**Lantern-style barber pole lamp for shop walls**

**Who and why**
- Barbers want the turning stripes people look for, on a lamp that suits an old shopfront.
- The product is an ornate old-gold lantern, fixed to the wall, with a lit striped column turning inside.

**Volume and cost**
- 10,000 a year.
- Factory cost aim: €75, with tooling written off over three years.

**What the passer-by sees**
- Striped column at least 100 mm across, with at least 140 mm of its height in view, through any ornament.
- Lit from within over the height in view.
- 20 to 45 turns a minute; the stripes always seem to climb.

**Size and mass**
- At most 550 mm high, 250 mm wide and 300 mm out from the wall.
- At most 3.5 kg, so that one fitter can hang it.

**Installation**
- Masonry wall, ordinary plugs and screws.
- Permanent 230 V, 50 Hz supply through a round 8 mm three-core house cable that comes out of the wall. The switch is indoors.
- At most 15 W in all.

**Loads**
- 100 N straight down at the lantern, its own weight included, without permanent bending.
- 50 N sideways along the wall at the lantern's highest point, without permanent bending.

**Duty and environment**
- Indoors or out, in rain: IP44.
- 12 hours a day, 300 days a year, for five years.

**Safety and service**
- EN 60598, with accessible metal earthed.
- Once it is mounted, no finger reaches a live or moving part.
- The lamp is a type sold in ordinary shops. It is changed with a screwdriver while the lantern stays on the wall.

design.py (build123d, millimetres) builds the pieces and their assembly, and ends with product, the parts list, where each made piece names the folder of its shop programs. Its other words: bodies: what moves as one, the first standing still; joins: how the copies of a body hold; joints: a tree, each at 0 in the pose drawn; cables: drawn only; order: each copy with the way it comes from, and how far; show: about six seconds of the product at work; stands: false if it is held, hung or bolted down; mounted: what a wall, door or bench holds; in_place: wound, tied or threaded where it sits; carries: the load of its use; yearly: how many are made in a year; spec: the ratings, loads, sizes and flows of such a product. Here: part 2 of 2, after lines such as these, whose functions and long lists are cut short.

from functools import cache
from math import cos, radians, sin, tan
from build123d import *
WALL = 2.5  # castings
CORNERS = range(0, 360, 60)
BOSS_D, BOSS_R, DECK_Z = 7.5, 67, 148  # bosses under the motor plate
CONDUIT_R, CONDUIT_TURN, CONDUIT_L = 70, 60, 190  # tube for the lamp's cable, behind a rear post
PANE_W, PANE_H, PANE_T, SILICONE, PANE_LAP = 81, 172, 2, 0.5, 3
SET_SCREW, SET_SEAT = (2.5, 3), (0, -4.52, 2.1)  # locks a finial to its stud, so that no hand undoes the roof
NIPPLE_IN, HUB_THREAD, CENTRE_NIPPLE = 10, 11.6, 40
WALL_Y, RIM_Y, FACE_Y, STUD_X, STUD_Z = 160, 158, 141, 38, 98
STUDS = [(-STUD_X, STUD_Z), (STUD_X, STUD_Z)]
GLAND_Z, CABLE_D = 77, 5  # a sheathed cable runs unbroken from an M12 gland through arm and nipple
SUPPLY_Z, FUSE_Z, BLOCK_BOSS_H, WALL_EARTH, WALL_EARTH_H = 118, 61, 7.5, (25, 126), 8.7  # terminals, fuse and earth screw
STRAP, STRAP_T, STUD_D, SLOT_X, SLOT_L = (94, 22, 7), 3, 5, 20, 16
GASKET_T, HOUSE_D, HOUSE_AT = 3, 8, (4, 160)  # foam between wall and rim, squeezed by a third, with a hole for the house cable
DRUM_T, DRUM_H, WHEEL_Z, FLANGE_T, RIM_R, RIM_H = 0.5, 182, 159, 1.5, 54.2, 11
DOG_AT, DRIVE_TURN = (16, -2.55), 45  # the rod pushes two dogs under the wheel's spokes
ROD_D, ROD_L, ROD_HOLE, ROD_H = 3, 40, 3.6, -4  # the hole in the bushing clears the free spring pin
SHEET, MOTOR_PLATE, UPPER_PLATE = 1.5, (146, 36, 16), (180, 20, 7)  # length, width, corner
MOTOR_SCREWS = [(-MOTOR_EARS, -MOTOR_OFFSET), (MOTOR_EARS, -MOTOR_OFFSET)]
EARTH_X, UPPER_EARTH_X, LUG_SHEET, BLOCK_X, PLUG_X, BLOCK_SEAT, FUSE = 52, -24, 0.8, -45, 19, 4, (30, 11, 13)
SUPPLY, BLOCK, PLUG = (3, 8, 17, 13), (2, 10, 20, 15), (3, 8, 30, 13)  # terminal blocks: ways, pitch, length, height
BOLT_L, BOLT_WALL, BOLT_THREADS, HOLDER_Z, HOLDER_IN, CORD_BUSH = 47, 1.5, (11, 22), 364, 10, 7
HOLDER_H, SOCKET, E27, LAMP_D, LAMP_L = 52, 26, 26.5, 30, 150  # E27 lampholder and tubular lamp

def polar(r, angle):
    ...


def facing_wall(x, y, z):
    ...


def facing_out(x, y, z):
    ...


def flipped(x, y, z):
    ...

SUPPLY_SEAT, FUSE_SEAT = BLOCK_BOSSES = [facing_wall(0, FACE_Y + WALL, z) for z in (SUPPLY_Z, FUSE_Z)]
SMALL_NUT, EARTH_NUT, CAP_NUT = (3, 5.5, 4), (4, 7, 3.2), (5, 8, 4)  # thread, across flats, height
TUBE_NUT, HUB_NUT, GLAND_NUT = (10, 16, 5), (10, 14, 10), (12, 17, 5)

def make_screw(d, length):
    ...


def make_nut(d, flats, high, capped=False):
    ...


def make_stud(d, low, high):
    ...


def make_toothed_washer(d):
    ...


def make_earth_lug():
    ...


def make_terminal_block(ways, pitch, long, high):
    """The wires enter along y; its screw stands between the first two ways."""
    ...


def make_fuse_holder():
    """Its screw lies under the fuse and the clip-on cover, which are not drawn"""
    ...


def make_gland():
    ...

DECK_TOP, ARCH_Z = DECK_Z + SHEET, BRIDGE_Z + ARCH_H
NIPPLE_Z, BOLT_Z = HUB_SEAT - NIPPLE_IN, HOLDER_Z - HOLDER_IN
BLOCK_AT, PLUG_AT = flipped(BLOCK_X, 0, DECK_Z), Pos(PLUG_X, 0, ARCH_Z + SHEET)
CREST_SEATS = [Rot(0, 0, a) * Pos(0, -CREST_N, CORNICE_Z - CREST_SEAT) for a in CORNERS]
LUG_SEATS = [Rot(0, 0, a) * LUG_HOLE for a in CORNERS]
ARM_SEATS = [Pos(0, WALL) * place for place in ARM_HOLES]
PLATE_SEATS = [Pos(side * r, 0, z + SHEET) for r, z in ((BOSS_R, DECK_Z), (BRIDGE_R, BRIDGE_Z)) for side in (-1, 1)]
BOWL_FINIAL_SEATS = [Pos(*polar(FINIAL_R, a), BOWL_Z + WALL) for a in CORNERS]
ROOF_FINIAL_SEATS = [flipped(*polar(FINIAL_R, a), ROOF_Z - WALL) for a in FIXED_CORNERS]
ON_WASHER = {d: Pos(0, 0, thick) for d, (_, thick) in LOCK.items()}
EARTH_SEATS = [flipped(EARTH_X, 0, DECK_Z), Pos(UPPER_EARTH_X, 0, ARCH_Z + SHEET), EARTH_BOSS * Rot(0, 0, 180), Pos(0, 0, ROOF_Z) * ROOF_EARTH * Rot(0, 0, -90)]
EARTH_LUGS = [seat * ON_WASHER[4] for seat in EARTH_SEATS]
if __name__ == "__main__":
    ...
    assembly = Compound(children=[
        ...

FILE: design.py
        *[flipped(x, y, DECK_Z - 1) * make_screw(3, 10) for x, y in MOTOR_SCREWS],  # Long screw
        *[place * Pos(0, 0, BLOCK_SEAT) * make_screw(3, 10) for place in (BLOCK_AT, PLUG_AT, SUPPLY_SEAT, FUSE_SEAT)],  # Long screw

        *[Pos(x, y, DECK_TOP) * make_nut(*SMALL_NUT) for x, y in (*MOTOR_SCREWS, (BLOCK_X, 0))],  # Small nut
        flipped(PLUG_X, 0, ARCH_Z) * make_nut(*SMALL_NUT),  # Small nut-4
        *[seat * ON_WASHER[4] * make_screw(4, 10) for seat in LUG_SEATS],  # Lug screw
        *[seat * ON_WASHER[4] * make_screw(4, 12) for seat in ARM_SEATS],  # Arm screw
        *[seat * ON_WASHER[4] * make_screw(4, 8) for seat in PLATE_SEATS],  # Plate screw
        *[seat * make_toothed_washer(3) for seat in CREST_SEATS],  # Crest washer
        *[seat * make_toothed_washer(3) for seat in (*BOWL_FINIAL_SEATS, *ROOF_FINIAL_SEATS)],  # Finial washer
        *[seat * make_toothed_washer(4) for seat in (*LUG_SEATS, *ARM_SEATS, *PLATE_SEATS, *EARTH_SEATS)],  # Lock washer
        *[seat * flipped(0, 0, -SHEET) * make_screw(4, 8) for seat in EARTH_SEATS[:2]],  # Earth screw
        *[lug * Pos(0, 0, LUG_SHEET) * make_screw(4, 8) for lug in EARTH_LUGS[2:]],  # Earth screw
        *[lug * Pos(0, 0, LUG_SHEET) * make_nut(*EARTH_NUT) for lug in EARTH_LUGS[:2]],  # Earth nut
        *[lug * make_earth_lug() for lug in EARTH_LUGS[:3]],  # Earth lug
        EARTH_LUGS[3] * make_earth_lug(),  # Earth tab-1
        SUPPLY_SEAT * make_terminal_block(*SUPPLY),  # Supply terminal-1
        FUSE_SEAT * make_fuse_holder(),  # Fuse holder-1
        BLOCK_AT * make_terminal_block(*BLOCK),  # Terminal block-1
        PLUG_AT * make_terminal_block(*PLUG),  # Lamp connector-1
        facing_out(0, FACE_Y, GLAND_Z) * make_gland(),  # Gland-1
        facing_wall(0, FACE_Y + WALL, GLAND_Z) * make_nut(*GLAND_NUT),  # Gland nut-1
        *[facing_out(x, WALL_Y, z) * make_stud(STUD_D, 0, 25) for x, z in STUDS],  # Wall stud
        *[facing_out(x, FACE_Y, z) * make_nut(*CAP_NUT, capped=True) for x, z in STUDS],  # Cap nut
        *[facing_out(x, WALL_Y - STRAP_T, STUD_Z) * make_screw(4.8, 38) for x in (-SLOT_X, SLOT_X)],  # Wall screw
    ])


def made(folder, material="aluminium A380", finish="#9c8850 paint", **more):
    return {"folder": folder, "material": material, "finish": finish, **more}


def bought(name, material, finish, grams, *threads):
    return {"bought": name, "material": material, "finish": finish, "grams": grams, "threads": threads}


def thread(male, z0, z1, d=10, pitch=1):
    return {"male": male, "d": d, "pitch": pitch, "from": [0, 0, z0], "to": [0, 0, z1]}


def copies(name, first, last):
    return [f"{name}-{k}" for k in range(first, last + 1)]


def put(names, way, travel=60):
    return {"put": [names] if isinstance(names, str) else names, "from": way, "travel": travel}


def wire(colour, *points, d=1.5):
    """A lead through points of the frame."""
    ways = [Vector(b) - Vector(a) for a, b in zip(points[:1] + points, points[1:] + points[-1:])]
    return {"d": d, "finish": f"{colour} plastic", "through": [["frame", p, tuple(way.normalized())] for p, way in zip(points, ways)]}


def beside(route, dx, dy=0):
    return [(x + dx, y + dy, z) for x, y, z in route]


def swept(*corners):
    """Points along a cable that bends round these corners."""
    with BuildLine() as path:
        FilletPolyline(*corners, radius=2.4 * CABLE_D)
    return [tuple(edge @ t) for edge in path.wire().order_edges() for t in (0, 0.5)] + [corners[-1]]


def entry(place, block, way, side):
    """The mouth of a terminal, and a point in front of it."""
    _, pitch, long, high = block
    return [tuple((place * Pos((way - 0.5) * pitch, side * (long / 2 + out), high / 2)).position) for out in (0, 6)]


def tail(lug):
    """A point in front of an earth lug's tail, and the tail."""
    return [tuple((lug * Pos(0, -out, LUG_SHEET / 2)).position) for out in (17, 11)]


UP, DOWN, OUT, IN = (0, 0, 1), (0, 0, -1), (0, -1, 0), (0, 1, 0)
INWARD = [(*polar(1, a + 90), 0) for a in CORNERS]
WIRE_Y = FACE_Y + WALL + SUPPLY[3] / 2
ARM_ROUTE = swept((0, FACE_Y + 8, GLAND_Z), (0, 112, GLAND_Z), (0, 50, 54), (0, 0, 41), (0, 0, 104))
LAMP_ROUTE = swept(*[(*polar(r, CONDUIT_TURN), z) for r, z in ((45, 135), (CONDUIT_R, 146.5), (CONDUIT_R, 355), (42, 382))])
BOLT_ROUTE = [(12, -20, 404), (2, -5, 412), (0, 0, 406), (0, 0, BOLT_Z + BOLT_L), (0, 0, HOLDER_Z), (0, 0, HOLDER_Z - 18)]
MOTOR = "synchronous gearmotor 230 V 4 W 30 rpm, clockwise, impedance protected, 50 mm"
STEEL, GALVANISED, STAINLESS = "mild steel S235", "galvanised steel DX51D", "stainless steel 304"

product = {
    "name": "Lantern barber pole light",
    "yearly": 10000,
    "pieces": {
        "Backplate": made("backplate"), "Arm": made("arm"), "Bowl": made("bowl"), "Roof": made("roof"), "Panel": made("panel"),
        "Cornice": made("cornice"), "Top finial": made("top_finial"), "Tail finial": made("tail_finial"), "Small finial": made("small_finial", "zinc"),

        "Nut finial": made("nut_finial", "zinc"),  # the same casting, drilled across
        "Wall strap": made("wall_strap", "galvanised steel S250GD", "zinc steel"),
        "Wall gasket": made("wall_gasket", "foam", "black rubber"),  # closed-cell EPDM
        "Motor plate": made("motor_plate", GALVANISED, "zinc steel"),
        "Upper plate": made("upper_plate", GALVANISED, "zinc steel"),
        "Hollow bolt": made("hollow_bolt", STEEL, "zinc steel", threads=[thread(True, BOLT_THREADS[0], 0), thread(True, BOLT_L - BOLT_THREADS[1], BOLT_L)]),
        "Drum": made("drum", "PET", "white plastic"),
        "Wheel": made("wheel", "ABS", "white plastic"),
        "Guide wheel": made("guide_wheel", "ABS", "white plastic"),
        "Bushing": made("bushing", "ABS", "white plastic"),
        "Pane": bought(f"glass pane {PANE_W} x {PANE_H} x {PANE_T}, arrised", "glass", "clear", 70),
        "Sealant": bought("neutral-cure silicone sealant", "silicone", "clear", 3),
        "Motor": bought(MOTOR, STEEL, "zinc steel", 95),
        "Motor shaft": bought(MOTOR, STEEL, "steel", 7),
        "Drive rod": bought(f"spring pin ISO 8752 {ROD_D} x {ROD_L}", "stainless spring steel 301", "stainless steel", 1.4),
        "Lampholder": bought("lampholder E27 250 V 4 A, metal M10 x 1 entry with locking screw", "PBT-GF30 V0", "white plastic", 40,
                             thread(False, 0, -12), thread(False, -HOLDER_H, SOCKET - HOLDER_H, E27, 3.63)),
        "Lamp": bought(f"tubular LED lamp T{LAMP_D} x {LAMP_L} opal E27 230 V 6 W", "PC", "white plastic", 35, thread(True, -SOCKET, -6, E27, 3.63)),
        "Supply terminal": bought("terminal block 3-way 2.5 mm2 250 V 16 A", "PA6 V0", "white plastic", 8),
        "Terminal block": bought("terminal block 2-way 250 V 10 A", "PA6 V0", "white plastic", 8),
        "Lamp connector": bought("plug-in terminal block 3-way with leading earth 250 V 6 A", "PA6 V0", "white plastic", 12),
        "Fuse holder": bought("covered chassis fuse holder with fuse 5 x 20 T 500 mA 250 V", "PBT-GF30 V0", "black plastic", 5),
        "Gland": {"bought": "GLAND M12", "finish": "black plastic"},
        "Gland nut": bought("gland locknut M12 x 1.5", "PA6", "black plastic", 1, thread(False, 0, GLAND_NUT[2], 12, 1.5)),
        "Conduit": bought(f"threaded tube M10 x 1 x {CONDUIT_L}", STEEL, "zinc steel", 45, thread(True, 0, CONDUIT_L)),

        "Cord bush": bought("cable bush M10 x 1", "PA6", "white plastic", 0.5, thread(False, -CORD_BUSH, 0)),
        # its steel ring takes the screw's load and limits the squeeze of an EPDM lip, which is not drawn
        "Sealing washer": bought("bonded seal M6, 6.7 x 11 x 1", STAINLESS, "stainless steel", 0.5),
        "Centre nipple": bought(f"threaded tube M10 x 1 x {CENTRE_NIPPLE}", STEEL, "zinc steel", 9, thread(True, 0, CENTRE_NIPPLE)),
        "Tail nipple": bought(f"threaded tube M10 x 1 x {2 * NIPPLE_IN}", STEEL, "zinc steel", 5, thread(True, 0, 2 * NIPPLE_IN)),
        "Hub nut": bought("hexagon sleeve nut M10 x 1, 14 across flats x 10", STEEL, "zinc steel", 7, thread(False, 0, HUB_NUT[2])),
        "Tube washer": bought("toothed lock washer DIN 6797 A 10.5", STAINLESS, "stainless steel", 1),
        "Lock washer": bought("toothed lock washer DIN 6797 A 4.3", STAINLESS, "stainless steel", 0.2),
        "Crest washer": bought("toothed lock washer DIN 6797 A 3.2", STAINLESS, "stainless steel", 0.1),
        "Finial washer": bought("toothed lock washer DIN 6797 A 3.2", STAINLESS, "stainless steel", 0.1),
        "Set screw": bought("slotted set screw M2.5 x 3, cup point", STAINLESS, "stainless steel", 0.1, thread(True, -SET_SCREW[1], 0, 2.5, 0.45)),
        "Earth lug": bought("ring terminal M4", "copper", "tin", 0.5),
        "Earth tab": bought("tab terminal M4 with push-on receptacle", "copper", "tin", 0.5),  # pulled off to lay the roof aside
        **{name: {"bought": size, "finish": "stainless steel"} for name, size in {
            "Drum screw": "TAPPING 2.9x6.5", "Tube nut": "ISO4035 M10x1", "Finial screw": "ISO7045 M6x45", "Roof stud": "ROD M3x16",
            "Long screw": "ISO7045 M3x10", "Small nut": "ISO10511 M3", "Lug screw": "ISO7045 M4x10",
            "Arm screw": "ISO7045 M4x12", "Plate screw": "ISO7045 M4x8", "Earth screw": "ISO7045 M4x8", "Earth nut": "ISO4032 M4",
            "Wall stud": "STUD M5x25", "Cap nut": "DIN1587 M5", "Wall screw": "TAPPING 4.8x38"}.items()}},
    "bodies": {"frame": ["Backplate-1"],
               "drum": ["Motor shaft-1", "Bushing-1", "Drive rod-1", "Wheel-1", "Guide wheel-1", "Drum-1", *copies("Drum screw", 1, 2)]},
    "joins": [*[[f"Sealant-{k}", f"{name}-{k}", "glue"] for k in range(1, 7) for name in ("Panel", "Pane")],
              *[[name, "Cornice-1", "glue"] for name in ("Roof stud-1", "Roof stud-2", "Conduit-1")], ["Centre nipple-1", "Arm-1", "glue"],  # threadlocker
              *[[stud, "Wall strap-1", "press"] for stud in copies("Wall stud", 1, 2)],  # clinched
              ["Drive rod-1", "Motor shaft-1", "press"],  # the pin, 3.3 to 3.5 across when free, is drawn closed
              ["Wheel-1", "Bushing-1", "rests"], ["Guide wheel-1", "Drum-1", "rests"]],
    "joints": [{"name": "spin", "type": "hinge", "on": "frame", "moves": "drum", "at": [0, 0, WHEEL_Z], "axis": DOWN}],
    "cables": [  # motor and lamp lie in parallel behind the fuse; the switch is indoors
        wire("grey", *[(HOUSE_AT[0], WALL_Y + dy, HOUSE_AT[1]) for dy in (20, -5)], d=HOUSE_D),  # the house cable ends at the supply terminal
        *[wire(colour, *beside([(HOUSE_AT[0], RIM_Y, HOUSE_AT[1]), (HOUSE_AT[0], WIRE_Y, 154)], 2 * way - 2), *entry(SUPPLY_SEAT, SUPPLY, way, -1)[::-1])
          for way, colour in enumerate(("brown", "blue", "green"))],
        wire("brown", *entry(SUPPLY_SEAT, SUPPLY, 0, 1), (-14, WIRE_Y, 84), (-22, WIRE_Y, 67), (1 - FUSE[0] / 2, WIRE_Y, FUSE_Z)),
        wire("green", *entry(SUPPLY_SEAT, SUPPLY, 2, 1), (19, WIRE_Y, 106), *tail(EARTH_LUGS[2])),
        *[wire("black", *route, d=CABLE_D) for route in (ARM_ROUTE, LAMP_ROUTE)],  # sheathed luminaire cable, FEP/PVC 3 x 0.75 mm2
        wire("brown", (FUSE[0] / 2 - 1, WIRE_Y, FUSE_Z), (21, WIRE_Y, 67), (9, RIM_Y - 4, GLAND_Z - 2), *beside(ARM_ROUTE, 1.5),
             (-6, -14, 116), (-32, -26, 128), *entry(BLOCK_AT, BLOCK, 1, 1)[::-1]),
        wire("blue", *entry(SUPPLY_SEAT, SUPPLY, 1, 1), (0, RIM_Y - 5, GLAND_Z + 6), *beside(ARM_ROUTE, -1.5),
             (-12, -12, 114), (-42, -24, 128), *entry(BLOCK_AT, BLOCK, 0, 1)[::-1]),
        wire("green", *entry(SUPPLY_SEAT, SUPPLY, 2, 1), (4, RIM_Y - 5, GLAND_Z + 6), *ARM_ROUTE, (8, 12, 116), (40, 26, 134), *tail(EARTH_LUGS[0])),
        *[lead for colour, way, side in (("brown", 1, 1), ("blue", 0, -1)) for lead in (
            wire(colour, *entry(BLOCK_AT, BLOCK, way, -1), (-24, 14, 132 + side), (-15, 7, 134 + side)),
            wire(colour, *entry(BLOCK_AT, BLOCK, way, -1), (-15, 32, 132), *beside(LAMP_ROUTE, 1.3 * side, -0.75 * side), *entry(PLUG_AT, PLUG, way + 1, 1)[::-1]),
            wire(colour, *entry(PLUG_AT, PLUG, way + 1, -1), *beside(BOLT_ROUTE, side)))],
        wire("green", *tail(EARTH_LUGS[0])[::-1], (32, 24, 132), *LAMP_ROUTE, *entry(PLUG_AT, PLUG, 0, 1)[::-1]),
        wire("green", *entry(PLUG_AT, PLUG, 0, -1), (-5, -26, 392), *tail(EARTH_LUGS[1])),
        wire("green", *entry(PLUG_AT, PLUG, 0, 1), (0, 30, 404), (-26, 28, 398), (-28, 46, 374), (-20, 59, 356), *tail(EARTH_LUGS[3]))],
    "order": [
        put("Backplate-1", UP), put("Gland-1", OUT), put("Gland nut-1", IN),  # the cable is gripped before the arm covers the gland
        put("Arm-1", OUT), put(copies("Lock washer", 7, 8), IN), put(copies("Arm screw", 1, 2), IN),
        put(["Supply terminal-1", "Fuse holder-1", "Lock washer-15"], IN), put([*copies("Long screw", 21, 22), "Earth lug-3"], IN), put("Earth screw-3", IN),
        put("Tail nipple-1", DOWN), put("Tail finial-1", DOWN), put("Centre nipple-1", UP),
        {"group": "bowl", "steps": [put("Bowl-1", UP), put(copies("Finial washer", 1, 6), UP), put(copies("Long screw", 1, 6), UP),
                                    put(copies("Small finial", 5, 10), DOWN)]},
        put("@bowl", UP, 150), put("Tube washer-1", UP, 100), put("Hub nut-1", UP, 100), put("Cord bush-1", UP, 100),
        {"group": "drive", "steps": [
            put("Motor plate-1", UP), put(["Motor-1", "Motor shaft-1"], DOWN), put("Terminal block-1", DOWN),
            put(copies("Long screw", 17, 19), DOWN), put(copies("Small nut", 1, 3), UP),
            put("Earth screw-1", UP), put("Lock washer-13", DOWN), put("Earth lug-1", DOWN), put("Earth nut-1", DOWN),
            put("Bushing-1", UP), put("Drive rod-1", (*polar(1, DRIVE_TURN), 0), 90)]},
        put("@drive", UP, 100), put(copies("Lock washer", 9, 10), UP), put(copies("Plate screw", 1, 2), UP),
        *[step for k in range(1, 7) for step in (  # the beads at mitres and band are gunned once the cornice is on
            {"group": f"side {k}", "steps": [put(f"Panel-{k}", UP), put(f"Pane-{k}", INWARD[k - 1]), {"put": [f"Sealant-{k}"], "in_place": "poured"}]},
            put(f"@side {k}", UP, 230), put(f"Lock washer-{k}", UP, 220), put(f"Lug screw-{k}", UP, 220))],
        {"group": "cornice", "steps": [
            put("Cornice-1", UP), put("Conduit-1", DOWN), put(["Cord bush-3", *copies("Roof stud", 1, 2)], UP), put("Cord bush-4", DOWN)]},
        put("@cornice", UP, 220), put(copies("Crest washer", 1, 6), UP), put(copies("Long screw", 7, 12), UP),
        {"group": "drum", "steps": [put("Wheel-1", UP), put("Drum-1", UP), put("Drum screw-1", OUT), put("Drum screw-2", IN)]},
        put("@drum", UP, 230),
        {"group": "light", "steps": [  # no nut passes the bolt's plain middle, so both go on from its top
            put("Hollow bolt-1", UP), put("Tube nut-1", UP), put("Upper plate-1", UP), put("Tube washer-2", UP), put("Tube nut-2", UP),
            put("Cord bush-2", UP), put("Lamp connector-1", UP), put("Long screw-20", UP), put("Small nut-4", DOWN),
            put("Earth screw-2", DOWN), put("Lock washer-14", UP), put("Earth lug-2", UP), put("Earth nut-2", UP),
            put("Guide wheel-1", DOWN), put("Lampholder-1", DOWN), put("Lamp-1", DOWN)]},
        put("@light", UP, 200), put(copies("Lock washer", 11, 12), UP), put(copies("Plate screw", 3, 4), UP),
        {"group": "roof", "steps": [
            put("Roof-1", UP), put("Top finial-1", UP), put("Sealing washer-1", DOWN, 120), put("Finial screw-1", DOWN, 120),
            put(copies("Finial washer", 7, 10), DOWN), put(copies("Long screw", 13, 16), DOWN), put(copies("Small finial", 1, 4), UP),
            put("Lock washer-16", DOWN), put("Earth tab-1", DOWN), put("Earth screw-4", DOWN)]},
        put("@roof", UP, 80), put(copies("Nut finial", 1, 2), UP), put(copies("Set screw", 1, 2), OUT),
        {"group": "strap", "steps": [put("Wall strap-1", UP), put(copies("Wall stud", 1, 2), IN), put(copies("Wall screw", 1, 2), OUT),
                                     put("Wall gasket-1", OUT)]},
        put("@strap", IN), put(copies("Cap nut", 1, 2), OUT, 20)],  # on site the strap is on the wall first, and the lantern goes onto it
    "show": [{"light": True, "seconds": 1}, {"move": {"spin": 900}, "seconds": 5, "steady": True}],
    "carries": [{"on": ["Bowl-1"], "newtons": 120}],  # a little over four times its weight
    "stands": False, "mounted": ["Wall strap-1", "Wall gasket-1", *copies("Wall screw", 1, 2)],  # the screws go into wall plugs, which are not drawn
    "spec": {"size": [None, None, 500], "volts": 230, "watts": 10, "ip": 44},
}
